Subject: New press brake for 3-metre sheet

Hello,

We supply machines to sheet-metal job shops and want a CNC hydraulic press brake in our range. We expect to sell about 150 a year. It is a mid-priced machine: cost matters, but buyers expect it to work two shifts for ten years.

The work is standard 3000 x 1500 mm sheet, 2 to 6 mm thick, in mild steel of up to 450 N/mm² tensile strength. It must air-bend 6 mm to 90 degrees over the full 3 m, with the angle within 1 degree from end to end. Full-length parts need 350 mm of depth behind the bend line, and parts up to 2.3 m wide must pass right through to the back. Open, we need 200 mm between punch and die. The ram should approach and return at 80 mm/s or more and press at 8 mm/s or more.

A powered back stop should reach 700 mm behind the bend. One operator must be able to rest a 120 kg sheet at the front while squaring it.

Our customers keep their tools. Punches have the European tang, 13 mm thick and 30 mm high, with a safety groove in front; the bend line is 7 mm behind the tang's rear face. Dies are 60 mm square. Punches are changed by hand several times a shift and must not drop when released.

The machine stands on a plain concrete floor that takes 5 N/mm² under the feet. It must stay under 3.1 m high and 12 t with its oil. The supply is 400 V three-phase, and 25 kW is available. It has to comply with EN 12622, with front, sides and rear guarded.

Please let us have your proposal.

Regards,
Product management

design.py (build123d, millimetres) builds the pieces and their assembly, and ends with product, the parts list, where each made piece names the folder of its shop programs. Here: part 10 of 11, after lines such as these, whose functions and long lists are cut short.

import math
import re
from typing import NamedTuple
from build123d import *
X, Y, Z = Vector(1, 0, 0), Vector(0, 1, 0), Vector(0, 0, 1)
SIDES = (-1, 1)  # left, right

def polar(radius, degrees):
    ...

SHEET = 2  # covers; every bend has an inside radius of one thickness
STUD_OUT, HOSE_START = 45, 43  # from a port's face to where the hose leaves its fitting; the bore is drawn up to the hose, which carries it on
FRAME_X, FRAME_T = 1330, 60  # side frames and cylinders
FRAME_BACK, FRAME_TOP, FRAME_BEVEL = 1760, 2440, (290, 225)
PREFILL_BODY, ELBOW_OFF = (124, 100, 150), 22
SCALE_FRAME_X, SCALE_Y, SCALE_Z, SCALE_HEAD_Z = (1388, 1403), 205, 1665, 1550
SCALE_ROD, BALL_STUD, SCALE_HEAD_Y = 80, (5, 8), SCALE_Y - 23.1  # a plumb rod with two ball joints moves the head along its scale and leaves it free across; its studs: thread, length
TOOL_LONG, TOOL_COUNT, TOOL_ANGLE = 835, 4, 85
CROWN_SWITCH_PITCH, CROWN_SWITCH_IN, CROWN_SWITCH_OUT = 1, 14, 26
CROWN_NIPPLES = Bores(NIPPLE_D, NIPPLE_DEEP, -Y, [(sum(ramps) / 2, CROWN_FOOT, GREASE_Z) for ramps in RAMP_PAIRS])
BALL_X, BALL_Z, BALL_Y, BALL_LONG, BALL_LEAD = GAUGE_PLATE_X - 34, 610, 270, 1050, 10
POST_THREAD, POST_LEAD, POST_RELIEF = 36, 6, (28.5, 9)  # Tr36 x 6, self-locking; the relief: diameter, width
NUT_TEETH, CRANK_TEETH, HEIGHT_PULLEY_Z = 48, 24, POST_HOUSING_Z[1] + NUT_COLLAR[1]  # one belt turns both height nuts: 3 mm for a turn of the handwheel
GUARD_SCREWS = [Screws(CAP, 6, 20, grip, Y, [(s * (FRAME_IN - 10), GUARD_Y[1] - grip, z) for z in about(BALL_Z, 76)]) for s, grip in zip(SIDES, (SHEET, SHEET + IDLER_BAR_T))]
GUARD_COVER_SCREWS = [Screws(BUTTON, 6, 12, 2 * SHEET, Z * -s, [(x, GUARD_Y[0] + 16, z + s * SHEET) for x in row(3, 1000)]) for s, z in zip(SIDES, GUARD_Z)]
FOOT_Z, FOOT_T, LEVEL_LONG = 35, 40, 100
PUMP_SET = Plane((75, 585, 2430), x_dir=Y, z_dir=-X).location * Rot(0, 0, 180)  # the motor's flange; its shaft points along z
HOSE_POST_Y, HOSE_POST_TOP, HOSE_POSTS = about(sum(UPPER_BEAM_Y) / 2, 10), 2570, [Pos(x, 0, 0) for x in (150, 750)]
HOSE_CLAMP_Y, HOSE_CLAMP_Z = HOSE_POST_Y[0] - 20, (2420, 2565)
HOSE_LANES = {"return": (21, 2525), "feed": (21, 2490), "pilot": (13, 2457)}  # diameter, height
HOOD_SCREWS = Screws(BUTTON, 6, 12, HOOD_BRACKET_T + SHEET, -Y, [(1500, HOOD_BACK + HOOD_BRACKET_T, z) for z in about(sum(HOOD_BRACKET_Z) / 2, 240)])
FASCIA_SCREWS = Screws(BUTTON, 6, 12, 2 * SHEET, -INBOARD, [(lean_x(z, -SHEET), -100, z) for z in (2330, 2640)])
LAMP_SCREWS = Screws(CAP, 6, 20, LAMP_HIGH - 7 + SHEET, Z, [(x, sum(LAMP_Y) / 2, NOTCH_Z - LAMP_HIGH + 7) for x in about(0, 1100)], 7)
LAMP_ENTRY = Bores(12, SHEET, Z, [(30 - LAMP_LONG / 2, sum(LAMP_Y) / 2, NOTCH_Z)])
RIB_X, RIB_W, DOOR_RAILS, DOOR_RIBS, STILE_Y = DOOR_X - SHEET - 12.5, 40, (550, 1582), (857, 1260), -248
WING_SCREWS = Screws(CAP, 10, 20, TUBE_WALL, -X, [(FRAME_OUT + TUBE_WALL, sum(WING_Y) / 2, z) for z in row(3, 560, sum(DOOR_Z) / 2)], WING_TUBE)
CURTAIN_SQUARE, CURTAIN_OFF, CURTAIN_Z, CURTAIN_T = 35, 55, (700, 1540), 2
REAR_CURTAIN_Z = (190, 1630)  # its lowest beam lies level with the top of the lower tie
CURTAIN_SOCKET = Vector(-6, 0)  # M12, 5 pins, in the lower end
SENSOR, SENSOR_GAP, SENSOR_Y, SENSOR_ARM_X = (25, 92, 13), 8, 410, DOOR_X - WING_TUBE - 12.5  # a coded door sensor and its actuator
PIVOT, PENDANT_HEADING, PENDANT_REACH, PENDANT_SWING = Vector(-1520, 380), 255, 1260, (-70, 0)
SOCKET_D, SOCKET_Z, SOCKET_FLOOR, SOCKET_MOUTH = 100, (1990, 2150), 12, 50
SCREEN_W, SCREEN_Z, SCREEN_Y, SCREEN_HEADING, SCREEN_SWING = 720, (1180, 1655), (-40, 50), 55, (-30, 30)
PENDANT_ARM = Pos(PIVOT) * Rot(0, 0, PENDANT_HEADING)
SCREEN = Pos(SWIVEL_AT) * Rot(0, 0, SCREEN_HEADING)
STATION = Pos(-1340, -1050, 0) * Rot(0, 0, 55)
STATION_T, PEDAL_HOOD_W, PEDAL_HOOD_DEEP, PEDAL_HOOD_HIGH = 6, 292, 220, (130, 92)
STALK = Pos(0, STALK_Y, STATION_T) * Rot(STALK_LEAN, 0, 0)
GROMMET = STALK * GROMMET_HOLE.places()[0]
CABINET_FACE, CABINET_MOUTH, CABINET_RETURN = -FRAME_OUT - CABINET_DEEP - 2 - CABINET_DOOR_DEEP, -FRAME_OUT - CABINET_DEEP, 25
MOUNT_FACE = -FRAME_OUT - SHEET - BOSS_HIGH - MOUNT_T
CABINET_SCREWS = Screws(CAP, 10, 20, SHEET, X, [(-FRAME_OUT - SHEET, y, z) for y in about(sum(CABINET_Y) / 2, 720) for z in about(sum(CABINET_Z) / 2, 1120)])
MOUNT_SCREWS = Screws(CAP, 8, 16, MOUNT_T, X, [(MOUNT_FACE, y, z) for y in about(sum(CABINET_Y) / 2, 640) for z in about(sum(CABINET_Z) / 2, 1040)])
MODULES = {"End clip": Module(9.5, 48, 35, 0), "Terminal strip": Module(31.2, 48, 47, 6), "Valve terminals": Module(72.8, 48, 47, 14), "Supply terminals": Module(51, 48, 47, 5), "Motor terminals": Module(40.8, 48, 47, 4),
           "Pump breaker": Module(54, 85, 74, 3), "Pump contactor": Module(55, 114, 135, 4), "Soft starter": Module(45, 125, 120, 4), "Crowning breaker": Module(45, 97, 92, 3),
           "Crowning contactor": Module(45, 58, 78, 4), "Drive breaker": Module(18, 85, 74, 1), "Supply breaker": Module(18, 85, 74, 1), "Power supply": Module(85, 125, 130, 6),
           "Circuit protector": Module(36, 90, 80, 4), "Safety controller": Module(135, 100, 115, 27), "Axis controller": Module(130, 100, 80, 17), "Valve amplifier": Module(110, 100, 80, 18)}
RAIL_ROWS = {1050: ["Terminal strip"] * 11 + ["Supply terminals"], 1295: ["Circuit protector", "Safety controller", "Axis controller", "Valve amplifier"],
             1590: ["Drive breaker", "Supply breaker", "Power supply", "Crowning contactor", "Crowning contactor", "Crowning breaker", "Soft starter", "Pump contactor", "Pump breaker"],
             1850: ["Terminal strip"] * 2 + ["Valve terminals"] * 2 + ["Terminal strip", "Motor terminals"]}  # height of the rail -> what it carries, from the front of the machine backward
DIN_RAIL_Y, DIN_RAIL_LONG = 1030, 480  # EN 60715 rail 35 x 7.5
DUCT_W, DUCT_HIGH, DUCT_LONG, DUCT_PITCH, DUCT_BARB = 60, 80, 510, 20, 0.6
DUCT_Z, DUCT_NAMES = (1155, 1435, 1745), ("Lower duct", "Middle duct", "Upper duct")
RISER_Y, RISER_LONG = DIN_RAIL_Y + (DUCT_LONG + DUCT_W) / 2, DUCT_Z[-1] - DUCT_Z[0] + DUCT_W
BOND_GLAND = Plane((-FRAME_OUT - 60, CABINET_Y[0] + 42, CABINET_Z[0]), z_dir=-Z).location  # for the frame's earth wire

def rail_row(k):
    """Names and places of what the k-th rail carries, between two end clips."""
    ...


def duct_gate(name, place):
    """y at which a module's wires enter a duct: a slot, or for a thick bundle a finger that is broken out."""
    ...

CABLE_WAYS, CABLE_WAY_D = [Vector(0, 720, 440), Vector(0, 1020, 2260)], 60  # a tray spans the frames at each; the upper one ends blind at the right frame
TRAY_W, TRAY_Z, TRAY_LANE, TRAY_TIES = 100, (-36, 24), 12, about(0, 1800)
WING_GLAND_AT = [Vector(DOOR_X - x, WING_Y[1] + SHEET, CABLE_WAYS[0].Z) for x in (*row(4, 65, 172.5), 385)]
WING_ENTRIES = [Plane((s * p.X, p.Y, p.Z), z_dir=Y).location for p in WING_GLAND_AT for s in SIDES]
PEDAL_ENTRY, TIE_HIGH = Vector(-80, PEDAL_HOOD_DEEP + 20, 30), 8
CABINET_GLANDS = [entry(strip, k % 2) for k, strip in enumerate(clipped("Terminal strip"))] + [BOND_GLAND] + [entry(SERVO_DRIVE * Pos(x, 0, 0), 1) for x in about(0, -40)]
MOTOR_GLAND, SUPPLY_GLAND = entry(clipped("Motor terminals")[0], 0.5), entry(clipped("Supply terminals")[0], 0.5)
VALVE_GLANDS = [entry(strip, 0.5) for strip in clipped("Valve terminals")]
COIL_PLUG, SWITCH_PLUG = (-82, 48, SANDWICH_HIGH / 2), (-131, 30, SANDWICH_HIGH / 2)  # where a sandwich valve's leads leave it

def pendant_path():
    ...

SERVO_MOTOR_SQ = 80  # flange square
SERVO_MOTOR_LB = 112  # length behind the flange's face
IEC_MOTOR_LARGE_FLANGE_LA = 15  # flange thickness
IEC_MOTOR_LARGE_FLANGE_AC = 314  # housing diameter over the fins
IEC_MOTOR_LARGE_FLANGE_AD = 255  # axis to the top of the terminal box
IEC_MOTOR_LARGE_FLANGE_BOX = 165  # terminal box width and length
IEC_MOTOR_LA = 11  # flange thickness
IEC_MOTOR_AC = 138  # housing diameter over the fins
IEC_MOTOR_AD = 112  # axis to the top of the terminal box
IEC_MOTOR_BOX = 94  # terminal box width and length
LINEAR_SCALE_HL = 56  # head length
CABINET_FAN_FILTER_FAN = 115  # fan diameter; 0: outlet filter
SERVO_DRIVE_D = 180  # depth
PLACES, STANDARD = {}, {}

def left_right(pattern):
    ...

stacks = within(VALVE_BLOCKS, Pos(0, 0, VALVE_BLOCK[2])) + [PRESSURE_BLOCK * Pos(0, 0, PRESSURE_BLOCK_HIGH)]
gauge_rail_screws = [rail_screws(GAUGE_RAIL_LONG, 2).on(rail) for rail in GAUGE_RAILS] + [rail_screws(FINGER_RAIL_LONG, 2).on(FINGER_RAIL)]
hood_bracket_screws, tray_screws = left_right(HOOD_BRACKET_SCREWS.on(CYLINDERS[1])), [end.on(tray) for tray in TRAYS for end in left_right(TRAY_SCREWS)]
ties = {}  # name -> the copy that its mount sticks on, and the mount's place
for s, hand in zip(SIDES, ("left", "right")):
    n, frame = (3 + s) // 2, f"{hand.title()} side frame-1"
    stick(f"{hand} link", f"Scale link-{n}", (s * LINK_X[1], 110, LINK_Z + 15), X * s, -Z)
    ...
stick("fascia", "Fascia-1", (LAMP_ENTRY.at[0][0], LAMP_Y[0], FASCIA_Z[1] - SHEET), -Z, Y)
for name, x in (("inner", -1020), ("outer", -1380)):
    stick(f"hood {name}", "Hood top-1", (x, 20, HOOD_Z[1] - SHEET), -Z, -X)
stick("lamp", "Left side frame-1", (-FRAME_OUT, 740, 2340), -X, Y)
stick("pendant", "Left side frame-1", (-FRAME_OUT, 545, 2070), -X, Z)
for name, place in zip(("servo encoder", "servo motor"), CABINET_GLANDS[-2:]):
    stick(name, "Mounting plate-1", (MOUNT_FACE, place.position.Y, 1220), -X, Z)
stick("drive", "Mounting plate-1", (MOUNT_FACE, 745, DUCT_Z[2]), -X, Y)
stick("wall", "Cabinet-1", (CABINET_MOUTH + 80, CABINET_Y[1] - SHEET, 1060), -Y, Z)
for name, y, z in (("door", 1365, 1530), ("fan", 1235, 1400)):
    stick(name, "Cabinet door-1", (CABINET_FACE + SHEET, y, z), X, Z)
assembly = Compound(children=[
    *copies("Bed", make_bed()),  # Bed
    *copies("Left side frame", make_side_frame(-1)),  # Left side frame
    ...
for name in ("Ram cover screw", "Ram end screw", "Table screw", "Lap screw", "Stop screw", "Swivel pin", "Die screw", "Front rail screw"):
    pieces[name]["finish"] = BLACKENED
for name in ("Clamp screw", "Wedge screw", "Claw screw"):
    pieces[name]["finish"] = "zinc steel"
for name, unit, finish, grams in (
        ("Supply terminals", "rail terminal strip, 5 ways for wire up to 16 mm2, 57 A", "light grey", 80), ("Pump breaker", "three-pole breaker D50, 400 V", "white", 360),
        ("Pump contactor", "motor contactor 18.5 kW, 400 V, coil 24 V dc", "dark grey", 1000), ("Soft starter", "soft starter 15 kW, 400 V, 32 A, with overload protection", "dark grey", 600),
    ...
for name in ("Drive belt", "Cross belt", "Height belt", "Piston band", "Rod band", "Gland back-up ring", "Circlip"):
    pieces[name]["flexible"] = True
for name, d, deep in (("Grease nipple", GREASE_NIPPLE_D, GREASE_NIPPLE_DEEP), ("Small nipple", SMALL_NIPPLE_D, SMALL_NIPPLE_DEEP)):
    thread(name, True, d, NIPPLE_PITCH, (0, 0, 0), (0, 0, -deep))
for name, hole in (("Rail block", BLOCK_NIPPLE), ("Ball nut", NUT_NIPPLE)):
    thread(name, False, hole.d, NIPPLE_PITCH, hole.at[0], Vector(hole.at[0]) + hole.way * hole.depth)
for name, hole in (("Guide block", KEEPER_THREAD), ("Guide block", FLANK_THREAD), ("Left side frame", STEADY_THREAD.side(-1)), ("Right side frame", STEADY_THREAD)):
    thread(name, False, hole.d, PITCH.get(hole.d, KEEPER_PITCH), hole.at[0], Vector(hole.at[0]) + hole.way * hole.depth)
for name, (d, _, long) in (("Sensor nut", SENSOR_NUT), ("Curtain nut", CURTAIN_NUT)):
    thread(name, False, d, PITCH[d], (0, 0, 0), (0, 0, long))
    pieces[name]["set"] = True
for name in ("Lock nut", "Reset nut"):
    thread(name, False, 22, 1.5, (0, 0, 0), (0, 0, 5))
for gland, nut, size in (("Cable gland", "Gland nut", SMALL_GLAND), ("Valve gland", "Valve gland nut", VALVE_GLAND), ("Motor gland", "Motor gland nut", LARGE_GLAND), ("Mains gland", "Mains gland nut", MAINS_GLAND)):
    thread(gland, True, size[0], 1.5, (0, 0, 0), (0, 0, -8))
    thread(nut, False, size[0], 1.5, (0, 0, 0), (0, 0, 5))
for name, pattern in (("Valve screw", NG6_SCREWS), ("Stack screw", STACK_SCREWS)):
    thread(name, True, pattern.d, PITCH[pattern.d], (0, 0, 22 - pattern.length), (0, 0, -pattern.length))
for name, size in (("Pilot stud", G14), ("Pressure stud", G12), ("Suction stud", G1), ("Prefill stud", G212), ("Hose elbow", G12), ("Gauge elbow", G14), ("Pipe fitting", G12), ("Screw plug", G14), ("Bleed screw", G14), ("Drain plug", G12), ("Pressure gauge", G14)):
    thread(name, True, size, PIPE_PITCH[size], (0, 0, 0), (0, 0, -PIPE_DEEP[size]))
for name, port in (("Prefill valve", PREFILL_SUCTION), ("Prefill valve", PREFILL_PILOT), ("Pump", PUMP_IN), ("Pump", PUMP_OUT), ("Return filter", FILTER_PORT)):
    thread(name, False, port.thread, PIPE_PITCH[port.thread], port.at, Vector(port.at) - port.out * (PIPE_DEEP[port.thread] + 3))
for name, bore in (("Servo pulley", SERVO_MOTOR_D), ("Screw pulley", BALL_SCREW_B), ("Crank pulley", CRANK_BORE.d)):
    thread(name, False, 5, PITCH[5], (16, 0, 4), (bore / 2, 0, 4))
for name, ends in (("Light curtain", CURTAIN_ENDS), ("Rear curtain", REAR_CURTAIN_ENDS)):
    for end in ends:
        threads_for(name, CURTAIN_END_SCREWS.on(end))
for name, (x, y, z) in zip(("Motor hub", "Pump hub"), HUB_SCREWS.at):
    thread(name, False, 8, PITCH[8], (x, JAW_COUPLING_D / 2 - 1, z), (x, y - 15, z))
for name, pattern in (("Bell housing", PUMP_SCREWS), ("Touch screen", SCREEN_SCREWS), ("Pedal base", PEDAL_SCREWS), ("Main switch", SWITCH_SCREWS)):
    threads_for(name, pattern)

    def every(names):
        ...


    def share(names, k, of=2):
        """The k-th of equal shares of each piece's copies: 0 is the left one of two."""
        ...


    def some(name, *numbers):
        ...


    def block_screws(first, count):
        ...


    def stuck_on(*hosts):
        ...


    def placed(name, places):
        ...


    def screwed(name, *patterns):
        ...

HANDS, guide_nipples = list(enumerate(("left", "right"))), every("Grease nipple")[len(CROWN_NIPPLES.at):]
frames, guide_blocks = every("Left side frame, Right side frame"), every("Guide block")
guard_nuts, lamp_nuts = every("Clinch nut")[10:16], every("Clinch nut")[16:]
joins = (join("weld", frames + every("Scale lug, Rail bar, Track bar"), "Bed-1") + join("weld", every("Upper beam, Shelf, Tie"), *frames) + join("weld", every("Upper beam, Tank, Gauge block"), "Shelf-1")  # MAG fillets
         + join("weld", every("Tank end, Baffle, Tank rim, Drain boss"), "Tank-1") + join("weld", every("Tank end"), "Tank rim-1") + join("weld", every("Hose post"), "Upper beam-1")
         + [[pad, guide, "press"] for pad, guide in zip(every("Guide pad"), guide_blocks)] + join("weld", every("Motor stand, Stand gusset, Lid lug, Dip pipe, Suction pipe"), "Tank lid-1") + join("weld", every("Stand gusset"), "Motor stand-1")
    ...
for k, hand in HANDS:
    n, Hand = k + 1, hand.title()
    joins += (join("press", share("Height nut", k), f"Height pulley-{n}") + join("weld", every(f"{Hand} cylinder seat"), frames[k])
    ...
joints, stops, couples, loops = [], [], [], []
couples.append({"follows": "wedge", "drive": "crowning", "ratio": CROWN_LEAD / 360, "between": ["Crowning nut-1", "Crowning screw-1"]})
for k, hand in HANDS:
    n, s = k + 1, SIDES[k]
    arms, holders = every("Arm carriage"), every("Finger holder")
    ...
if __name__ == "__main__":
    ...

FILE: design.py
    couples += [*[{"follows": "gauge r", "drive": f"{hand} gauge height", "ratio": POST_LEAD / 360, "between": [f"Gauge post-{k + 1}", f"Height nut-{k + 1}"]} for k, hand in HANDS],
                *[{"follows": f"{hand} gauge height", "drive": "gauge height", "ratio": CRANK_TEETH / NUT_TEETH, "between": [f"Height pulley-{k + 1}", "Crank pulley-1"], "belt": "Height belt-1"} for k, hand in HANDS],
                {"follows": "left ball screw", "drive": "gauge x", "ratio": -360 / BALL_LEAD, "between": ["Ball screw-1", "Ball nut-1"], "unit": True},
                {"follows": "right ball screw", "drive": "left ball screw", "between": ["Screw pulley-3", "Screw pulley-1"], "belt": "Cross belt-1"},
                {"follows": "idler", "drive": "left ball screw", "between": ["Idler-1", "Screw pulley-1"], "belt": "Cross belt-1", "crossed": True},  # the belt is open, and the idler runs on its back
                {"follows": "servo", "drive": "left ball screw", "between": ["Servo pulley-1", "Screw pulley-2"], "belt": "Drive belt-1"}]

    # ------------------------------------------------------------ order of assembly

    def put(copies, way=None, travel=100, **words):
        copies = every(copies) if isinstance(copies, str) else copies
        return [{"put": copies, **({"from": tuple(way), "travel": travel} if way is not None else {}), **words}]

    def singly(copies, way, travel):
        return [step for copy in (every(copies) if isinstance(copies, str) else copies) for step in put([copy], way, travel)]

    def axially(copies, travel=None, sense=1):
        """Screws, and what else goes in along its own z: one step for each piece and direction."""
        steps = {}
        for copy in every(copies) if isinstance(copies, str) else copies:
            name, _, number = copy.rpartition("-")
            way = Plane(PLACES[name][int(number) - 1]).z_dir * sense
            steps.setdefault((name, tuple(round(v, 5) + 0 for v in way)), []).append(copy)
        return [step for (name, way), group in steps.items() for step in put(group, way, travel or int(STANDARD[name].rpartition("x")[2]) + 25)]

    def aside(name, steps, way=None, travel=100, **words):
        return [{"group": name, "steps": steps}] + put([f"@{name}"], way, travel, **words)

    def earthing(*numbers):
        return [step for name in ("Earth stud", "Earth washer", "Earth nut") for step in axially(some(name, *numbers), 30)]

    def ringed(copies):
        """Seals and bands are stretched or folded into their grooves"""
        return [{"put": [copy], "in_place": "opened"} for copy in copies]

    order = (put("Bed") + aside("frames", put(frames) + axially(stuck_on(*frames), 30), Y) + put("Shelf", Y, 1500) + put("Upper beam", Z, 900) + put("Hose post, Gauge block", Z) + put("Tie", Y, 500) + put("Left cylinder seat, Right cylinder seat", -Y) + put("Scale lug", Y)
             + put("Rail bar, Track bar", -Y))
    for k, _ in HANDS:
        order += put(share("Foot", k), X * SIDES[k])
    order += aside("tank", put("Tank") + put("Tank end, Baffle", Z, 450) + put("Drain boss", Y) + put("Tank rim", Z), Z, 700) + put(["Cable tray-1"], Y, 1100) + put(["Cable tray-2"], Z, 300) + axially(screwed("Mounting screw", *tray_screws))
    order += aside("levelling screws", put("Levelling screw") + put("Levelling nut", -Z, LEVEL_LONG), Z, 60) + put("Floor pad", -Z, 30) + put("Cover strip", -Y) + put("Way", -Y) + axially("Way screw", 100) + axially("Scale steady", 25)
    for k, hand in HANDS:
        out, mine = X * SIDES[k], lambda names: share(names, k)
        order += put(mine("Scale frame"), Y, 110) + axially(mine("Scale frame screw")) + axially(stuck_on(*mine("Scale frame")), 30)
        order += [{"group": f"{hand} piston", "steps": put(mine("Piston")) + ringed(mine("Piston seal, Piston band")) + put(mine("Rod stud"), -Z, 60)},
                  {"group": f"{hand} gland", "steps": put(mine("Gland")) + ringed(mine("Rod seal, Rod band, Rod wiper, Gland back-up ring, Gland seal"))}]
        order += aside(f"{hand} cylinder", put(mine("Cylinder body")) + put([f"@{hand} piston"], -Z, 140) + put([f"@{hand} gland"], -Z, 500) + axially(mine("Gland screw"))
                       + put(mine("Prefill valve, Bleed screw"), Z) + axially(mine("Prefill screw")) + put(mine("Block seal"), Z)
                       + aside(f"{hand} valve block", put(mine("Valve block")) + axially(mine("Hose elbow"), 25), Z) + axially(mine("Valve block screw")), -Y, 300)
        order += axially(mine("Cylinder bolt"), 102) + put(mine("Hood bracket"), out) + axially(screwed("Mounting screw", hood_bracket_screws[k]))
    order += aside("ram", put("Ram") + put("Ball washer", Z) + put("Rod seat", Z), path=[(0, 0, -220), (0, -400, 0)])
    for name, drop in (("Rod washer", 52), ("Rod nut", 39), ("Rod lock nut", 18)):
        order += put(name, path=[(0, 0, -drop), (0, -100, 0)])
    for n, guide in enumerate(guide_blocks):
        mine = lambda names: share(names, n, len(guide_blocks))
        order += aside(f"guide {n + 1}", put([guide]) + put(mine("Guide pad"), Y, 110) + put(mine("Way wiper"), Z) + axially(mine("Wiper screw")), X * -SIDES[n % 2])
    order += axially("Guide screw", 190) + axially("Keeper pad, Flank pad", 70, -1) + axially(every("Keeper nut, Flank nut") + guide_nipples, 35) + put("Ram cover", -Y) + axially("Ram cover screw, Ram end screw")
    for k, hand in HANDS:
        out, mine = X * SIDES[k], lambda names: share(names, k)
        order += put(mine("Linear scale, Scale head"), out) + put(mine("Scale link"), out) + axially(mine("Scale screw, Link screw")) + axially(mine("Scale rod") + stuck_on(*mine("Scale link")), 30)

    order += put("Crossbar", -Y, 30) + put("Cover gasket", Y, 30) + put("Tank cover", Y, 30) + axially("Tank cover screw")
    order += put("Level gauge, Drain plug", Y, 30) + put("Level gauge nut", -Y, 30) + put("Lid gasket", Z, 500) + put("Hose clamp", -Y, 50) + axially("Hose clamp screw")
    order += aside("lid", put("Tank lid") + put("Dip pipe, Suction pipe", -Z) + put("Motor stand, Lid lug", Z) + put("Stand gusset", Z, 300) + put("Strainer", -Z), Z, 600)
    lid_studs = some("Prefill stud", 3, 4) + ["Suction stud-1"]
    order += axially("Lid screw") + put(lid_studs, Z, 25) + put("Bell housing", X, 220) + axially("Bell bolt", 260)
    order += aside("pump motor", put("Pump motor, Pump motor cowl, Pump motor shaft") + put("Motor hub", -X, 70) + axially(["Hub screw-1"]) + put("Coupling spider", -X, 40), X, 160)
    for copy, place in zip(every("Motor bolt"), PLACES["Motor bolt"]):
        order += put([copy], path=[(42, 0, 0), (0, math.copysign(90, place.position.Y - PUMP_SET.position.Y), 0), (0, 0, 450)])
    order += aside("pump", put("Pump, Pump shaft") + put("Pump hub", X, 70) + axially(["Hub screw-2"]), -X, 110) + axially("Pump screw") + axially(["Pipe fitting-1"], 25) + put("Pump pipe", -Y, 20)
    order += aside("pressure block", put("Pressure block") + axially(["Pipe fitting-2", "Gauge elbow-1"], 25), path=[(-20, 0, 0), (0, 0, 300)]) + put("Breather", Z) + put("Return filter", Z, 240) + axially("Pressure block screw, Filter screw")
    order += [step for copy in every("Screw plug, Pressure gauge, Pilot stud, Pressure stud, Suction stud, Prefill stud") if copy not in lid_studs for step in axially([copy], 25)]
    order += put("Rod side relief, Relief valve", Z) + put("Holding valve, Pressure valve", Z) + put("Safety valve", Z) + put("Proportional valve, Pilot valve", Z) + axially("Stack screw, Valve screw")

    order += put("Crowning base", Z) + axially("Crowning base screw", 140) + put("Table claw", -Y) + axially("Claw screw") + axially(every("Grease nipple")[:len(CROWN_NIPPLES.at)] + every("Crowning switch"), 20)
    order += aside("wedge", put("Crowning wedge") + put("Crowning nut", -X) + axially("Crowning nut screw"), Z) + put("Table", Z) + put("Table sleeve", -Y) + axially("Table screw")
    order += put("Crowning end", X) + put("Thrust plate", -X) + axially("Crowning end screw")
    order += aside("crowning screw", put("Crowning screw") + put(["Thrust bearing-1"], X, 140) + put(["Thrust bearing-2"], -X) + put("Crowning key", Y, 10), -X, 130)
    order += aside("crowning drive", put("Crowning gearbox, Crowning gear shaft, Crowning motor, Crowning motor cowl") + put("Thrust housing", X) + axially("Gearbox screw"), -X, 130) + axially("Thrust housing screw")
    order += put("Shaft washer", -X) + axially("Shaft screw with thread lock")
    order += aside("clamps", put("Clamp plate") + put("Clamp body", Y) + axially(share("Clamp screw", 0)) + put("Clamp wedge", Y) + axially("Wedge screw"), -Y) + axially(share("Clamp screw", 1))
    order += singly("Punch", -Y, 100) + put("Jaw spring", -Y, 20) + put("Clamp jaw", -Y) + axially("Jaw bolt", 45) + axially("Clamp lever", 40)
    order += singly(some("Die", 2, 1), -X, 2 * TOOL_LONG + 20) + singly(some("Die", 3, 4), X, 2 * TOOL_LONG + 20) + axially("Die screw")

    for k, hand in HANDS:
        inward, mine, Hand = X * -SIDES[k], lambda names: share(names, k), hand.title()
        order += aside(f"{hand} gauge plate", put(f"{Hand} gauge plate") + put(mine("Gauge rib"), inward), inward) + axially(mine("Gauge plate screw"))
        order += put(mine("Gauge rail"), inward) + axially(screwed("Gauge rail screw", gauge_rail_screws[k])) + put(some("Rail block", 5 + 2 * k, 6 + 2 * k), Y, 320) + axially(some("Small nipple", 5 + 2 * k, 6 + 2 * k), 20)
        order += aside(f"{hand} ball screw", put(mine("Ball screw, Ball nut")) + axially(some("Small nipple", 11 + k), 20) + put(mine("Nut housing"), Y, 300) + axially(mine("Nut screw")) + put(mine("Fixed support, Fixed support bearings"), -Y, 130)
                       + put(mine("Screw lock nut"), -Y, 80) + put(mine("Free support, Free support bearing"), Y, 40) + put(mine("Circlip"), Y, 30), inward) + axially(mine("Support screw"))
        order += put(f"{Hand} gauge carriage", inward) + axially(block_screws(4 + 2 * k, 2) + mine("Nut housing screw")) + put(mine("Post housing"), inward) + axially(mine("Post housing screw"))
    order += axially("Gauge buffer", 20) + axially(every("Stop screw")[2:6])
    order += aside("belt guard", put("Belt guard") + axially(guard_nuts, 10) + put("Idler bar", -Y) + put("Idler stud, Idler", -Y) + put("Idler nut", Y), -Y, 70) + put(screwed("Fixing screw", GUARD_SCREWS[0]), path=[(0, -100, 0), (300, 0, 0), (0, 0, 400)]) + put(screwed("Fixing screw", GUARD_SCREWS[1]), path=[(0, -100, 0), (-300, 0, 0), (0, 0, 400)])
    order += [step for n, s in ((1, -1), (2, -1), (3, 1)) for step in put(some("Pulley key", n), path=[(-s * 15, 0, 0), (0, -90, 0), (-s * 300, 0, 0), (0, 0, 400)])]
    order += [step for n, s in zip((1, 3), SIDES) for step in put(some("Screw pulley", n), path=[(0, -75, 0), (-s * 300, 0, 0), (0, 0, 400)])]
    # The belts are endless, and are laid over their pulleys while slack
    order += [{"put": ["Cross belt-1"], "in_place": "wound"}] + put(["Screw pulley-2"], -Y, 32) + put("Servo bracket", X) + axially("Servo bracket screw")
    order += put("Servo motor, Servo shaft", Y, 50) + axially("Servo screw", 130) + put("Servo pulley", -Y, 32) + put(["Pulley screw-1"], path=[(0, 0, 50), (200, 0, 0)]) + [step for n, s in ((3, -1), (2, -1), (4, 1)) for step in put(some("Pulley screw", n), path=[(0, 0, -s * 25), (0, -70, 0), (-s * 300, 0, 0), (0, 0, 400)])]
    order += [{"put": ["Drive belt-1"], "in_place": "wound"}]
    order += aside("guard cover", put("Guard cover") + put("Servo guard", -Z), path=[(0, -40, 0), (0, 0, 450), (0, 1800, 0)]) + axially(screwed("Cover screw", *GUARD_COVER_SCREWS))
    order += put("Gauge post", Z, 270) + aside("height nuts", put("Height nut") + put("Height pulley", Z, 40), Z, 170) + axially("Nut keeper screw")
    order += aside("crank", put("Crank bar") + put("Crank spindle", -Z, 110) + put("Crank pulley", Z) + axially(["Pulley screw-5"]), -X) + axially("Crank bar screw") + [{"put": ["Height belt-1"], "in_place": "wound"}]
    order += put(["Handwheel-3"], Z, 40) + axially(["Handwheel screw-3"]) + put("Post washer", Z) + aside("gauge beam", put("Gauge beam") + put("Post slide", path=[(0, 0, 15), (-130, 0, 0)]), Z) + axially("Beam screw")
    order += put("Height rule", Z, 320) + axially("Height rule screw") + put("Finger rail", Z) + axially(screwed("Gauge rail screw", gauge_rail_screws[2]))
    order += put(["Rail block-9"], -X, 510) + put(["Rail block-10"], X, 510) + axially(some("Small nipple", 9, 10), 20)
    order += put(some("Rail stop", 3, 4), Z) + axially(some("Stop screw", 7, 8)) + put("Finger holder", Z) + axially(block_screws(8, 2)) + put("Gauge finger", Z) + put("Finger pin", X, 75) + axially(some("Lock lever", 3, 4, 5, 6), 50)

    order += put("Front rail", -Y) + axially("Front rail screw") + put(every("Rail block")[:4], X, 2300) + axially(every("Small nipple")[:4], 20) + put(some("Rail stop", 1, 2), -Y) + axially(some("Stop screw", 1, 2))
    for k, hand in HANDS:
        mine = lambda names: share(names, k)
        order += aside(f"{hand} arm carriage", put(mine("Arm carriage")) + put(mine("Arm pad"), Y) + axially(mine("Arm pad screw")), -Y) + axially(block_screws(2 * k, 2))
        order += [{"group": f"{hand} arm bracket", "steps": put(mine("Arm slider")) + put(mine("Arm web"), -Y) + put(mine("Arm saddle"), Z)
                   + put(mine("Lift nut") + mine("Post bush")[:2], -Z, 50) + put(mine("Post bush")[2:], Z, 30)},
                  {"group": f"{hand} arm foot", "steps": put(mine("Arm foot")) + put(mine("Lift bush"), -Z, 30) + put(mine("Lift bearing"), Z, 30)}]
        order += aside(f"{hand} arm lift", put([f"@{hand} arm bracket"]) + put(mine("Lift screw, Arm post"), -Z, 200) + put([f"@{hand} arm foot"], -Z, 240) + put(mine("Arm head"), Z, 30), -Y, 150)
        order += axially(mine("Arm end screw")) + put(mine("Handwheel"), -Z, 30) + axially(mine("Handwheel screw")) + put(mine("Arm bar"), Z, 20) + axially(mine("Arm bar screw")) + put(mine("Arm rule"), Z, 10)
    order += axially(some("Lock lever", 1, 2), 50)

    order += aside("cabinet", put("Cabinet") + put("Cabinet floor", -Z) + put("Cabinet roof", Z) + put(some("Weld boss", 5, 6, 7, 8), -X, 300) + earthing(2, 3)
                   + put(some("Hinge pin half", 9, 10), Y) + put(["Weld boss-3"], -Z), -X) + axially(screwed("Frame screw", CABINET_SCREWS)) + earthing(4)
    rows = [copy for k in range(len(RAIL_ROWS)) for name, place in rail_row(k) for copy in placed(name, [place])]
    order += aside("mounting plate", put("Mounting plate") + put("Terminal rail", -X) + axially(share("Panel screw", 0)) + singly(rows, Y, DIN_RAIL_LONG) + put("Lower duct, Middle duct, Upper duct", -X) + put("Riser duct", -X) + axially(share("Panel screw", 1))
                   + put("Servo drive sink, Servo drive", -X) + axially("Drive screw with thread lock"), -X, 300) + axially(screwed("Mounting screw", MOUNT_SCREWS), 300)
    order += axially(placed("Cable gland", CABINET_GLANDS) + every("Valve gland, Motor gland, Mains gland"), 30) + axially(placed("Gland nut", CABINET_GLANDS) + every("Valve gland nut, Motor gland nut, Mains gland nut"), 30, -1)
    order += axially(stuck_on("Cabinet-1", "Mounting plate-1"), 30) + put("Duct lid", -X, 220) + put("Riser lid", -X, 220) + put("Reset switch, Reset button", Y, 60) + put("Reset nut", -Y, 50)
    order += aside("cabinet door", put("Cabinet door") + put(some("Hinge socket half", 9, 10), Y) + put(["Weld boss-4"], -Z) + put(["Door seal-1"] + stuck_on("Cabinet door-1"), X) + earthing(1)
                   + put("Filter fan, Outlet filter", -X, 120) + put("Cabinet lock, Lock spindle", -X) + put("Lock nut", X) + put("Lock tongue", X)
                   + put("Main switch", X) + put("Switch plate, Switch knob", -X) + put(["Stop box-2"], -X) + axially(["Tongue screw-1"] + every("Switch screw") + share("Stop box screw", 1), 40) + put("Stop box nut", X)
                   + put(share("Stop box lid, Stop collar, Emergency stop", 1), -X), path=[(0, 0, 65), (-150, 0, 0)])
    order += put("Stay tube, Stay rod", -Z) + put(share("Strut sleeve", 2, 3), -Z, 30) + axially(share("Strut screw", 2, 3))
    order += aside("pendant bracket", put("Pendant plate") + put("Pendant lug", -X) + put("Pendant socket", -X), -X) + axially("Pendant screw")
    order += put("Pendant bush", Z, 180) + put("Pendant arm", Z, 160) + axially("Pivot pin, Pivot brake screw")
    screen_front = -Plane(SCREEN).y_dir
    order += aside("screen", put("Screen housing") + put("Swivel", Z) + axially("Swivel stop", 20) + axially("Swivel screw") + put("Touch screen, Screen glass", screen_front, 120) + axially("Screen screw"), -Z, 90) + axially("Swivel pin, Swivel brake screw")
    for k, hand in HANDS:
        out, mine, Hand = X * SIDES[k], lambda names: share(names, k), hand.title()
        order += aside(f"{hand} wing", put(mine("Wing post")) + put(mine("Wing rail"), out) + put(mine("Hinge post"), out) + put(mine("Wing sheet"), Y) + put(every("Hinge pin half")[4 * k:4 * k + 4], out)
                       + put(mine("Strut lug"), -Z) + put(mine("Door buffer"), -Y) + put(mine("Sensor arm"), -Y) + put(share("Sensor nut", k, 4), Z, 20) + put(mine("Door sensor"), Z) + axially(share("Sensor screw", k, 4))
                       + put(placed("Cable gland", WING_ENTRIES[k::2]) + placed("Blind plug", WING_ENTRIES[k::2]), Y) + put(placed("Gland nut", WING_ENTRIES[k::2]), -Y), out)
        order += put(screwed("Frame screw", WING_SCREWS.side(SIDES[k])), path=[tuple(out * 70), (0, -60, 0), tuple(out * 500)])
        order += aside(f"{hand} door", put(f"{Hand} door") + put(mine("Door rail"), -out) + put(mine("Door stile"), -out) + put(mine("Door rib"), -out) + put(every("Hinge socket half")[4 * k:4 * k + 4], out)
                       + put(some("Weld boss", k + 1), -Z) + put(share("Sensor nut", k + 2, 4), Z, 20) + put(mine("Curtain nut"), -out, 20) + put(mine("Pane tape"), -out) + put(mine("Door pane"), -out) + put(mine("Door actuator"), Z) + axially(share("Sensor screw", k + 2, 4)), path=[(0, 0, 40), tuple(out * 40 - Y * 40)])
        order += put(mine("Strut tube, Strut rod"), -Z) + put(share("Strut sleeve", k, 3), -Z, 30) + axially(share("Strut screw", k, 3))
        for n in (k, k + 2):
            brackets = share("Curtain bracket", n, 4)
            order += aside(f"light curtain {n + 1}", put([every("Light curtain, Rear curtain")[n]]) + put(brackets[:1], Z) + put(brackets[1:], -Z) + axially(share("Curtain end screw", n, 4)), -out, 60) + axially(share("Curtain screw", n, 4))
        order += put(mine("Cover post"), -Y) + aside(f"{hand} rod cover", put(f"{Hand} rod cover") + axially(some("Clinch nut", 9 + k), 10) + put(mine("Rod window"), Y, 10), -Y, 200) + axially(mine("Rod cover screw"))
        badge = put("Badge pad", -Y) + put("Badge strip", -Y, 200) if k else axially(stuck_on("Hood top-1"), 30)
        order += aside(f"{hand} hood", put(f"{Hand} hood") + put(mine("Hood top"), Z) + axially(some("Clinch nut", 2 * k + 1, 2 * k + 2, 2 * k + 5, 2 * k + 6), 10) + badge, -Y, 350) + axially(screwed("Cover screw", HOOD_SCREWS.side(SIDES[k])) + mine("Lap screw"))
    order += aside("fascia", put("Fascia") + axially(lamp_nuts, 10) + put("Fascia cheek", Y, 130) + put("Strip lamp", -Z) + axially(screwed("Fixing screw", LAMP_SCREWS)) + axially(stuck_on("Fascia-1"), 30), -Y, 200) + axially(screwed("Cover screw", *left_right(FASCIA_SCREWS)))
    order += aside("foot station", put("Station plate") + put("Stalk", Z) + axially("Grommet", 20) + put("Stalk cap", Z) + put("Pedal base, Pedal hood, Pedal", -Plane(STATION).y_dir, 300) + axially("Pedal screw") + axially(["Weld boss-9"], 30) + axially("Stalk handle", 30)
                   + put(["Stop box-1"], Z) + axially(share("Stop box screw", 0), 40) + put(share("Stop box lid, Stop collar, Emergency stop", 0), Z), Z)

    # ------------------------------------------------------------ cables
    # 400 V 3N, 33 A: mains cable, supply terminals, main switch; from there
    #   pump breaker, contactor, soft starter, motor terminals: pump motor 29 A
    #   crowning breaker, two reversing contactors: crowning motor 0.9 A
    #   drive breaker, servo drive: gauge motor 5.5 A and its absolute encoder
    #   supply breaker: filter fan 0.1 A and the 24 V supply
    # 24 V dc, 20 A, through the circuit protector: controllers and safety valves 3.5 A; pedal, buttons, light curtains, door sensors and crowning encoder 1.2 A; screen and lamp 5 A; valve coils 6 A
    # The safety controller reads pedal, stop buttons, curtains and doors. Two outputs enable the valve amplifier, and the holding valves close without them;
    #   the third holds the pump contactor in, and the fourth feeds the axis controller's outputs, so that a stop button takes all three motors off
    #   The seventh and eighth enable the servo drive. Only while both are off does the ninth, REAR BLANK, let the rear curtain blank the beams that a sheet crosses. The fifth and sixth open the safety valves. No stroke starts unless the switches of all six holding, safety and proportional valves have reported them shut
    #   After a stop button, a door or the rear curtain, nothing moves until the reset button is pressed
    #   The front curtain blanks the beams that the front arms and the sheet cross. While one above the die's top is blanked, its receiver keeps FRONT CLEAR off, and the ram closes at pressing speed only, under 10 mm/s
    # The axis controller reads both scales, the crowning encoder and the two crowning limit switches, of which the first is its home; it works the soft starter and the crowning contactors, and talks to screen, amplifier and drive on the CAN bus
    #   The setter enters the gauge's height from its rule. Unless the fingers then clear the die, the control keeps their tips 50 behind the bend line
    # Earth: from the supply terminals to all motors, the fan, the cabinet and its door, and from the cabinet to a stud on the frame

    def mouth(place, point=(0, 0, 0), out=Z):
        start = (place * Pos(Vector(point))).position
        return {"at": tuple(start), "out": tuple((place * Pos(Vector(point) + out)).position - start)}

    def place_of(copy):
        name, _, number = copy.rpartition("-")
        return PLACES[name][int(number) - 1]

    def gland(place, name="Cable gland"):
        grip = mouth(place, (0, 0, 15))
        return {"by": placed(name, [place])[0], "at": grip["at"], "along": grip["out"]}

    def tie(name, d=7):
        over = mouth(ties[name][1], (0, 0, TIE_HIGH + d / 2), X)
        return {"tie": every("Tie mount")[list(ties).index(name)], "at": over["at"], "along": over["out"]}

    def lead(copy, point, out, pitch=2, across=Z, by="lead"):
        return {"on": copy, "by": by, **mouth(place_of(copy), point, out), "row": tuple(across), "pitch": pitch}

    def terminals(copy, side, count):
        """The first entries of a module's upper (1) or lower (-1) side."""
        wide, high, deep, ways = MODULES[copy.rpartition("-")[0]]
        return lead(copy, ((count / ways - 1) * wide / 2, -side * high / 2, deep / 2), Y * -side, wide / ways, Y, "ferrule")

    def harness(name, ends, holds, runs, **words):
        """Each free length that a run doesn't give is that of its way: with slack if it hangs, less its corners if it is dressed."""
        def measured(via, dressed=False):
            listed, way, given = [via[0]], [], 0
            for stop in via[1:]:
                if isinstance(stop, (int, float)):
                    given = stop
                elif not isinstance(stop, str):
                    way.append(tuple(stop))
                else:
                    corners = [Vector(p) for p in (at[listed[-1]], *way, at[stop])]
                    long = sum((b - a).length for a, b in zip(corners, corners[1:]))
                    listed += [given or math.ceil(long - 3 * len(way) if dressed else long + 12 * len(way) + 4), *way, stop]
                    way, given = [], 0
            return listed

        at = {label: stop["at"] for label, stop in {**ends, **holds}.items()}
        return {"name": name, "ends": ends, "holds": holds, "runs": [{**run, "via": measured(run["via"], run.get("dressed"))} if isinstance(run, dict) else measured(run) for run in runs], **words}

    def cable(kind, d, nets, amps, start="unit", end="strip"):
        colours = iter(("brown", "black", "grey", "blue", "white", "pink", "red", "violet", "green", "yellow", "orange", "turquoise", "white-brown", "white-green"))
        return {"kind": kind, "d": d, "from": start, "to": end,
                "cores": [[net, str(n), str(n), "green-yellow" if net == "PE" else next(colours), 0 if net == "PE" else amps] for n, net in enumerate(nets, 1)]}

    harnesses, panel_nets = [], {}  # panel_nets: (copy, side) -> the nets on that side, which the cabinet's own wires join

    def field(name, unit, strip, kind, nets, amps, holds, *way, d=7, entry=None, ends={}, runs=(), wires=()):
        """A cable from a unit on the machine through a gland to a terminal strip, given by its number."""
        nets, copy = nets.split(", "), strip if entry else f"Terminal strip-{strip}"
        entry = entry or gland(CABINET_GLANDS[strip - 1])
        side = round(entry["along"][2])
        panel_nets[copy, -side] = nets
        approach = Vector(entry["at"]) + Z * side * (60 + 6 * d)
        harnesses.append(harness(name, {"unit": unit, "strip": terminals(copy, side, len(nets)), **ends}, {"cabinet": entry, **holds}, [*runs, [*way, approach, "cabinet", "strip"]],
                                 cables=[cable(kind, d, nets, amps)], **({"wires": wires} if wires else {})))

    def through(way, lane, side):
        """Where a lane of a cable way passes a frame."""
        return way + Vector(side * FRAME_X, *polar(17, 50 * lane - 165))

    def tray_ties(number, lane, d=7):
        return {f"tray {hand}": {"tie": f"Cable tray-{number}", "at": tuple(CABLE_WAYS[number - 1] + Vector(x, (lane - 2) * TRAY_LANE, TRAY_Z[0] + SHEET + d / 2)), "along": tuple(-X)}
                for x, (_, hand) in zip(TRAY_TIES, HANDS)}

    in_tray = ("tray right", TRAY_TIES[1] - TRAY_TIES[0] + 0.1, "tray left")
    low_way, high_way = CABLE_WAYS
    box = lambda ac, flange, wide, high, down=0: (wide / 2 + 3 * (not down), (high + ac / 2) / 2 - 4, -0.19 * ac - flange - 0.62 * wide - down)  # a motor's cable entry
    small_motor = (IEC_MOTOR_AC, IEC_MOTOR_LA, IEC_MOTOR_BOX, IEC_MOTOR_AD)
    cuff = CABINET_GLANDS[0].position - Z * 200
    field("Foot switch", lead("Pedal hood-1", PEDAL_ENTRY, Y), 1, "6x0.5 control cable", "+24V SENSORS, DOWN NO, DOWN NC, UP, STOP 1A, STOP 1B", 0.1, {"cuff": {"at": tuple(cuff), "along": tuple(Z)}}, "cuff", 185,
          runs=[{"via": ["unit", 2640, (-1775, -790, 14), (-1810, -400, 12), (-1857, 224, 12), (-1820, 620, 14), (-1540, 740, 160), "cuff"], "cover": "grey conduit 16"}])
    grommet = lambda out: (STATION * GROMMET * Pos(0, 0, out)).position
    harnesses.append(harness("Station stop", {"unit": lead("Stop box-1", (0, 0, 0), -Z, across=X), "pedal": lead("Pedal hood-1", (0, PEDAL_HOOD_DEEP, 56), Y, by="screw")}, {},
                             [["unit", 738, *[(STATION * STALK * Pos(0, y, z)).position for y, z in ((0, 650), (0, 400), (8, 100))], grommet(-12), grommet(5), "pedal"]],
                             cables=[cable("3x0.34 control cable", 4.8, ["+24V SENSORS", "STOP 1A", "STOP 1B"], 0.1, end="pedal")]))
    field("Crowning motor", lead("Crowning motor-1", box(*small_motor), X), 2, "4x1 motor cable", "U2, V2, W2, PE", 0.9, {"wing": gland(WING_ENTRIES[4])}, "unit", (-1690, 250, 560), (-1610, 480, 445), "wing", (-1580, 720, 470))
    field("Crowning encoder", lead("Crowning motor-1", box(*small_motor, 30), X), 3, "6x0.25 screened cable", "+24V SENSORS, CROWN A, 0V, CROWN B, CROWN HOME, CROWN FULL", 0.1, {"wing": gland(WING_ENTRIES[6])},
          "unit", (-1670, 230, 530), (-1545, 480, 440), "wing", (-1530, 720, 460))
    for n, (s, end) in enumerate(zip(SIDES, ("home", "full")), 1):
        harnesses.append(harness(f"Crowning {end} switch", {"unit": lead(f"Crowning switch-{n}", (0, 0, CROWN_SWITCH_OUT), Z), "box": lead("Crowning motor-1", Vector(box(*small_motor, 15)) + Y * s * 11, X, by="screw")}, {},
                                 [["unit", (-1490 + 20 * n, 100 + 15 * n, 850), (-1680 - 10 * n, 70 + 15 * n, 700), "box"]], cables=[cable("3x0.14 sensor cable", 3.5, ["+24V SENSORS", "0V", f"CROWN {end.upper()}"], 0.1, end="box")]))

    for k, hand in HANDS:
        s, n, Hand, HAND = SIDES[k], k + 1, hand.title(), hand.upper()
        wing = lambda number, lane: {"wing": gland(WING_ENTRIES[2 * number + k]), **(tray_ties(1, lane) if k else {})}
        onward = lambda number, lane: ([(WING_GLAND_AT[number].X - 30, low_way.Y - 10, low_way.Z), through(low_way, lane, 1), *in_tray, through(low_way, lane, -1), (-1460, 800, 490)] if k
                                       else [(min(30 - WING_GLAND_AT[number].X, -1445), 740, 470)])
        curtain = lambda name, z: lead(f"{name}-{n}", CURTAIN_SOCKET + Z * z[0], -Z, across=Y, by="M12 5")
        beams = lambda name: f"+24V SENSORS, {name} A, 0V, {name} B, {name} {'CLEAR' if name == 'FRONT' else 'BLANK'}" if k else f"+24V SENSORS, {name} TEST, 0V"  # receiver, sender
        field(f"{Hand} light curtain", curtain("Light curtain", CURTAIN_Z), 4 + k, f"{4 + k}x0.34 screened cable", beams("FRONT"), 0.2, wing(0, 0), "unit", 1000, (s * 1740, -120, 500), (s * 1735, 150, 400), "wing", *onward(0, 0))
        field(f"{Hand} door sensor", lead(f"Door sensor-{n}", (5, SENSOR_Y - s * SENSOR[1] / 2, (RIB_W + SENSOR[2]) / 2), Y * -s, across=X), 6 + k, "4x0.34 control cable", f"+24V SENSORS, {HAND} DOOR A, 0V, {HAND} DOOR B", 0.1, wing(1, 1),
              "unit", (s * 1745, 315, 575), (s * 1700, 310, 520), (s * 1675, 400, 450), "wing", *onward(1, 1))
        field(f"{Hand} scale", lead(f"Scale head-{n}", (-s * LINEAR_SCALE_HL / 2, SCALE_HEAD_Y - SCALE_Y, 9), X * -s, across=Y), 8 + k, "6x0.25 screened flexible cable", ", ".join(f"Y{n} {core}" for core in ("5V", "GND", "CLOCK+", "CLOCK-", "DATA+", "DATA-")), 0.2,
              {**wing(4, 2), **{name: tie(f"{hand} {name}", 6) for name in ("link", "scale", "throat high", "throat low")}},
              "unit", (s * 1416, 172, 1630), (s * 1430, 118, 1625), "link", (s * 1438, 115, 1370), (s * 1438, 185, 1300), (s * 1425, 255, 1390), "scale", (s * 1414, 315, 1700), (s * 1414, 420, 1580), "throat high", "throat low",
              (s * 1418, 465, 560), (s * 1424, 495, 460), "wing", *onward(4, 2), d=6)
        field(f"{Hand} rear curtain", curtain("Rear curtain", REAR_CURTAIN_Z), 10 + k, f"{4 + k}x0.34 screened cable", beams("REAR"), 0.2, {**{name: tie(f"{hand} {name}") for name in ("rear", "middle")}, **(tray_ties(1, 3) if k else {})},
              "unit", (s * 1245, 1680, 60), (s * 1265, 1560, 40), (s * 1285, 1420, 75), "rear", (s * 1288, 1330, 420), "middle",
              *([(1270, 850, 482), (1225, 765, 474), (1150, 735, 440), *in_tray, through(low_way, 3, -1)] if k else [(-1240, 860, 490), (-1230, 770, 485), through(low_way, 4, -1)]), (-1460, 820, 480))
    for n, name, along, socket, kind, nets, amps in ((0, "Servo encoder", -0.72, (14, -46, SERVO_DRIVE_D - 6), "4x0.25 screened cable", "+5V, DATA+, DATA-, GND", 0.1),
                                                     (1, "Servo motor", -0.52, (-14, -38, SERVO_DRIVE_D - 7), "4x0.75 screened motor cable", "U3, V3, W3, PE", 5.5)):
        place = CABINET_GLANDS[n - 2]
        harnesses.append(harness(name, {"unit": lead("Servo motor-1", (0, 0.65 * SERVO_MOTOR_SQ, along * SERVO_MOTOR_LB), Y), "drive": lead("Servo drive-1", socket, Z, 3.5, Z, "ferrule")}, {"cabinet": gland(place), "plate": tie(name.lower())},
                                 [["unit", (30 * n - 1090, 330, 450), (30 * n - 1090, 470, 480), (30 * n - 1100, 660, 478), (-1180, 705 + 12 * n, 455), through(low_way, 6 - n, -1), (-1440, place.position.Y, 520), place.position - Z * 150, "cabinet", "plate",
                                   (-1430, place.position.Y + 10, 1350), (-1540, place.position.Y + 50, 1430), (-1605, place.position.Y + 40, 1510), "drive"]], cables=[cable(kind, 7, nets.split(", "), amps, end="drive")]))

    tube = (PENDANT_ARM * pendant_path()).positions([k / 12 for k in range(11, -1, -1)])
    field("Touch screen", lead("Touch screen-1", (0, 0, sum(SCREEN_Z) / 2 + 180), Z, across=X), 12, "4x0.75 screened torsion cable", "+24V PANEL, 0V POWER, CAN H, CAN L", 3.8, {"frame": tie("pendant")},
          "unit", 2900, *tube, PIVOT + Z * (SOCKET_Z[0] - 40), (-1480, 450, 1890), (-1400, 530, 1940), "frame", (-1390, 640, 2220), (-1440, 860, 2260))
    field("Strip lamp", lead("Strip lamp-1", Vector(LAMP_ENTRY.at[0]) + Z * 12, Z, across=X), 13, "2x0.75 cable", "+24V PANEL, 0V POWER", 1.3, {name: tie(name, 6) for name in ("fascia", "hood inner", "hood outer", "lamp")},
          "unit", (-830, -135, 2630), "fascia", (-880, 0, 2700), "hood inner", "hood outer", (-1450, 120, 2680), (-1410, 480, 2400), "lamp", (-1400, 900, 2310), d=6)
    for k, (name, way) in enumerate((("Left", [(-1490, 330, 2600), (-1420, 500, 2500), "top", (-1350, 820, 2460), (-1440, 960, 2380)]),
                                     ("Right", [(1290, 330, 2640), (1335, 520, 2500), "top", (1310, 820, 2460), (1200, 980, 2330), *in_tray, through(high_way, 1, -1)]),
                                     ("Pressure", [(-610, 860, 2390), (-760, 1000, 2290), through(high_way, 5, -1)]))):
        spool, pump_side = every("Proportional valve, Pilot valve")[k], name == "Pressure"
        plugs = {use: lead(spool, (s * 64, 15, 70), Y) for s, use in zip(SIDES, ("PREFILL OPEN", "PREFILL SHUT") if pump_side else (f"Y{k + 1} DOWN", f"Y{k + 1} UP"))}
        if pump_side:
            plugs["PRESSURE"], d, holds = lead("Pressure valve-1", COIL_PLUG, Y), 7, {}
        else:
            for use, valve in (("HOLD", "Holding valve"), ("FEED", "Safety valve")):
                plugs.update({f"Y{k + 1} {use}{role}": lead(f"{valve}-{k + 1}", plug, Y) for role, plug in (("", COIL_PLUG), (" SHUT", SWITCH_PLUG))})
            plugs[f"Y{k + 1} SPOOL SHUT"], d = lead(spool, SWITCH_PLUG, Y), 10.8
            holds = {"top": tie(f"{name.lower()} top", d), **(tray_ties(2, 1, d) if k else {})}
        fork = mouth(stacks[k], (-75, 190, 105) if pump_side else (-105, 190, 150), Y)
        nets = {f"{use}{pole}": f"plug {n}.{pin}" for n, use in enumerate(plugs, 1) for pin, pole in enumerate("+-", 1)}
        field(f"{name} valves", {"by": "strip", "at": fork["at"], "along": fork["out"]}, 14 if pump_side else f"Valve terminals-{k + 1}", f"{len(nets)}x0.75 oil-proof control cable", ", ".join(nets), 1.3, holds, "unit", *way,
              d=d, entry=None if pump_side else gland(VALVE_GLANDS[k], "Valve gland"), ends={f"plug {n}": plug for n, plug in enumerate(plugs.values(), 1)},
              runs=[{"via": [f"plug {n + 1}", "unit"], "cover": "sleeve"} for n in range(len(plugs))], wires=[[net, pin, f"unit.{n}", "0.75 mm2 black", 1.3] for n, (net, pin) in enumerate(nets.items(), 1)])
    field("Pump motor", lead("Pump motor-1", box(IEC_MOTOR_LARGE_FLANGE_AC, IEC_MOTOR_LARGE_FLANGE_LA, IEC_MOTOR_LARGE_FLANGE_BOX, IEC_MOTOR_LARGE_FLANGE_AD), X, 5, Y), "Motor terminals-1", "4x6 motor cable", "U1, V1, W1, PE", 29, {},
          "unit", (250, 800, 2640), (80, 900, 2640), (-300, 1030, 2340), (-900, 1045, 2240), through(high_way, 3, -1), d=14.5, entry=gland(MOTOR_GLAND, "Motor gland"))
    field("Mains", {"by": "open", "at": (-1700, FRAME_BACK - 20, 10), "out": tuple(-Y), "row": tuple(X), "pitch": 6}, "Supply terminals-1", "5x10 mains cable", "L1, L2, L3, N, PE", 33, {},
          "unit", (-1660, 1520, 12), (-1500, 1290, 200), d=18.4, entry=gland(SUPPLY_GLAND, "Mains gland"))

    ring = lambda number, across, out: {**lead(f"Earth stud-{number}", (0, 0, 1), Z, across=across, by="ring M6"), "out": tuple(out)}
    harnesses.append(harness("Frame earth", {"wall": ring(3, Y, -Z), "frame": ring(4, -X, Z)}, {"floor": gland(BOND_GLAND)}, [["wall", "floor", "frame"]], wires=[["PE", "wall.1", "frame.1", "16 mm2 flex green-yellow", 0]]))

    # The cabinet's own wires join all pins of a net in turn
    phases = lambda n: ", ".join(f"{n}L{k}" for k in (1, 2, 3))
    signals = lambda *strips: ", ".join(net for n in strips for side in SIDES for net in panel_nets.get((f"Terminal strip-{n}", side), ()) if not re.match(r"\+24V|0V|UP", net))
    valve_nets = [net for copy in (*every("Valve terminals"), "Terminal strip-14") for net in panel_nets[copy, -1]]
    watched = [net for net in valve_nets if re.match(r"Y\d (FEED|HOLD SHUT|SPOOL)", net)]
    loose = {"fan": (lead("Filter fan-1", (-40, CABINET_FAN_FILTER_FAN / 2 + 4, -50), Y, 5, Y, "ferrule"), "6L2, N"),
             "door earth": (ring(1, X, -Z), "PE"), "wall earth": (ring(2, -Y, -Z), "PE"),
             "switch in": (lead("Main switch-1", (0, 40, -55), Y, 20, Y, "ferrule"), phases("")), "switch out": (lead("Main switch-1", (0, -40, -55), -Y, 20, Y, "ferrule"), phases(1)),
             "stop": (lead("Stop box-2", (0, 0, 0), -Z, across=Y), "+24V SENSORS, STOP 2A, STOP 2B"),
             "reset": (lead("Reset switch-1", (0, 0, -45), -Z, 8, X, "ferrule"), "+24V SENSORS, RESET"),
             "drive supply": (lead("Servo drive-1", (-14, 18, SERVO_DRIVE_D - 7), Z, 7, Z, "ferrule"), "5L1, N, PE"),
             "drive control": (lead("Servo drive-1", (14, 28.6, SERVO_DRIVE_D - 6), Z, 2.5, Z, "ferrule"), "DRIVE A, DRIVE B, 0V, CAN H, CAN L")}
    for copy, upper, lower in (("Pump breaker-1", phases(1), phases(2)), ("Pump contactor-1", f"{phases(3)}, PUMP", f"{phases(2)}, 0V"), ("Soft starter-1", f"{phases(3)}, PUMP START", "U1, V1, W1, 0V"),
                               ("Crowning breaker-1", phases(1), phases(4)), ("Crowning contactor-2", "U2, V2, W2, CROWN UP", f"{phases(4)}, 0V"), ("Crowning contactor-1", "W2, V2, U2, CROWN DOWN", f"{phases(4)}, 0V"),
                               ("Power supply-1", "6L2, N, PE", "+24V, 0V, 0V POWER"), ("Supply breaker-1", "1L2", "6L2"), ("Drive breaker-1", "1L1", "5L1"),
                               ("Circuit protector-1", "+24V, +24V CONTROL, +24V PANEL", "+24V SENSORS, +24V VALVES"),
                               ("Safety controller-1", ", ".join(["+24V CONTROL, 0V, SAFE A, SAFE B, CAN H, CAN L, PUMP, +24V OUTPUTS, RESET, DRIVE A, DRIVE B", *watched]), f"{signals(1, 4, 5, 6, 7, 10, 11)}, STOP 2A, STOP 2B"),
                               ("Axis controller-1", "+24V CONTROL, 0V, CAN H, CAN L, +24V OUTPUTS, PUMP START, CROWN UP, CROWN DOWN", f"UP, {signals(3, 8, 9)}"),
                               ("Valve amplifier-1", ", ".join(net for net in valve_nets if net not in watched), "+24V VALVES, 0V POWER, SAFE A, SAFE B, CAN H, CAN L")):
        panel_nets.update({(copy, 1): upper.split(", "), (copy, -1): lower.split(", ")})
    sides = {f"{copy} {'upper' if side > 0 else 'lower'}": (terminals(copy, side, len(nets)), nets) for (copy, side), nets in sorted(panel_nets.items(), key=lambda item: not item[0][0].endswith("terminals-1"))}
    sides = {**{name: (end, nets.split(", ")) for name, (end, nets) in list(loose.items())[:5]}, **sides, **{name: (end, nets.split(", ")) for name, (end, nets) in list(loose.items())[5:]}}
    pins, wires = {}, [["PE", "fan.3", "fan earth.1", "2.5 mm2 flex green-yellow", 0]]  # the fan has a ring of its own on the door's stud
    for name, (end, nets) in sides.items():
        for n, net in enumerate(nets, 1):
            pins.setdefault(net, []).append((f"{name}.{n}", 16 if end["pitch"] > 10 or "ring" in end["by"] else 4 if end["pitch"] > 8 else 2.5))
    gauges = ((r"[123]?L\d|[UVW]1", 16, "black", 29), ("PE", 16, "green-yellow", 0), ("N", 2.5, "blue", 7), (r"[56]L\d", 1.5, "black", 5), (r"4L\d|[UVW]2", 1.5, "black", 0.9), (r"\+24V", 4, "dark blue", 13.2),
              (r"\+24V (PANEL|VALVES)|0V POWER", 2.5, "dark blue", 6), (r"\+24V CONTROL|0V", 0.75, "dark blue", 3.5), (r"\+24V.*|(Y\d (DOWN|UP|HOLD|FEED)|PRE.*)[+-]", 0.75, "dark blue", 1.3),
              (".*", 0.5, "dark blue", 0.1))  # nets, mm2, colour, amps; 0V POWER leaves the supply in two wires, to the panel and to the valves
    for net, chain in pins.items():
        mm2, colour, amps = next(rest for pattern, *rest in gauges if re.fullmatch(pattern, net))
        wires += [[net, a, b, f"{min(mm2, most, other)} mm2 flex {colour}", amps] for (a, most), (b, other) in zip(chain, chain[1:])]

    duct_x, dressed = MOUNT_FACE - DUCT_HIGH / 2, lambda *via, **words: {"via": via, "dressed": True, **words}
    holds = {"wall": tie("wall", 22), "door": tie("door", 22), "fan tie": tie("fan", 7), "drive tie": tie("drive", 9), "door fork": {"at": (CABINET_FACE + 30, 1190, 1620), "along": tuple(-Y)},
             **{f"corner {k}": {"at": (duct_x, RISER_Y, z), "along": tuple(Z)} for k, z in enumerate(DUCT_Z, 1)}}
    runs = [dressed("corner 1", "corner 2", "corner 3", **{"in": "Riser duct-1"}), dressed("wall earth", 172, (-1450, 1380, 1815), (-1425, RISER_Y, 1800), "corner 3"),
            *[dressed(name, (-1610, y, 1640), (-1570, y, 1720), (-1420, 690, DUCT_Z[2]), "drive tie") for name, y in (("drive supply", 736), ("drive control", 708))], dressed("drive tie", "fork 3-1"),
            dressed("corner 1", (duct_x, RISER_Y, 1060), (-1455, 1335, 975), (-1520, 1380, 955), (-1558, 1399, 1000), "wall"),
            {"via": ["wall", 510, (-1580, 1365, 1230), (-1615, 1345, 1380), "door"], "cover": "spiral"},
            dressed("door", (-1639, 1362, 1585), (-1634, 1315, 1620), "door fork", cover="spiral"),
            dressed("switch in", (-1605, 1100, 1520), (-1620, 1130, 1600), "door fork"), dressed("stop", (-1630, 1085, 1680), (-1635, 1120, 1645), "door fork"),
            dressed("reset", (-1510, 1335, 1610), (-1490, 1325, 1790), (-1435, RISER_Y, 1805), "corner 3"),
            dressed("switch out", (-1605, 1100, 1310), (-1615, 1150, 1275), (-1625, 1185, 1330), (-1628, 1165, 1560), "door fork"),
            dressed("fan", (-1615, 1095, 1225), (-1645, 1230, 1290), "fan tie", (-1648, 1225, 1500), (-1645, 1150, 1590), "door fork"),
            dressed("fan earth", (-1648, 1250, 1752), (-1644, 1140, 1705), "door fork"),
            dressed("door earth", 252, (-1645, 1310, 1700), (-1640, 1160, 1670), "door fork")]
    for k, (z, duct) in enumerate(zip(DUCT_Z, DUCT_NAMES), 1):
        gates = sorted((duct_gate(end["on"].rpartition("-")[0], place_of(end["on"])), name) for name, (end, _) in sides.items() if name not in loose and abs(end["at"][2] - z) < 135)
        forks = {}
        for y, name in gates:
            forks.setdefault(next((first for first in forks if y - first < 80), y), []).append((y, name))
        for n, branches in enumerate(forks.values(), 1):
            holds[f"fork {k}-{n}"] = {"at": (duct_x, min(branches[-1][0] + 25, RISER_Y - 45), z), "along": tuple(Y)}
            for y, name in branches:
                side = math.copysign(1, sides[name][0]["at"][2] - z)
                runs.append(dressed(name, *[(duct_x, y, z + side * (DUCT_W / 2 + off)) for off in (10, -18)], f"fork {k}-{n}"))
        runs.append(dressed(*[f"fork {k}-{n + 1}" for n in range(len(forks))], f"corner {k}", **{"in": f"{duct}-1"}))
    harnesses.append(harness("Cabinet", {**{name: end for name, (end, _) in sides.items()}, "fan earth": ring(1, X, -Y)}, holds, runs, wires=wires))

    # ------------------------------------------------------------ hoses
    # Oil: 36 L/min at 250 bar from the pump through the pressure block to both valve blocks; each prefill valve draws 190 L/min from the tank, at 1 m/s
    # Approach, 100 mm/s: the holding valves' poppets open, and the proportional valves meter the rod side, where the ram's weight makes 35 bar
    # Pressing, 9.5 mm/s: the poppets shut, and the rod side leaves over the counterbalance valves at 50 bar
    # Return, 95 mm/s: oil enters the rod side through the check valves, and the pilot valve holds the prefill valves open
    # Three watched valves in series stop the fall of each ram end: holding, safety and proportional valve. The last two also shut the pump off from the piston
    # The rod side has a tenth of the piston's area, so its own relief lies next to the cylinder, ahead of every valve that could shut it in

    def hose(name, bore, ends, *way, lane=None):
        """ends: twice the copy that has the port, and the fitting in it; lane: its place in the clamps on the upper beam."""
        tip = lambda fitting: mouth(place_of(fitting), (STUD_OUT, 0, ELBOW_OFF), X) if "elbow" in fitting else mouth(place_of(fitting), (0, 0, STUD_OUT))
        d, kind = {6: (13, "two-wire hydraulic hose 13x6, 400 bar"), 12: (21, "two-wire hydraulic hose 21x12, 275 bar"), 25: (35, "oil suction hose 35x25"), 63: (76, "oil suction hose 76x63")}[bore]
        holds = {f"clamp {n}": {"by": f"Hose clamp-{n}", "at": (post.position.X, HOSE_CLAMP_Y, HOSE_LANES[lane][1]), "along": tuple(X)} for n, post in enumerate(HOSE_POSTS, 1)} if lane else {}
        return {"name": name, "ends": {end: {"on": on, "drawn": fitting, "by": "fitting", **tip(fitting)} for end, (on, fitting) in zip("ab", ends)},
                "holds": holds, "runs": [["a", *way, "b"]], "cables": [{"kind": f"black {kind}", "colour": "black", "d": d, "from": "a", "to": "b"}]}
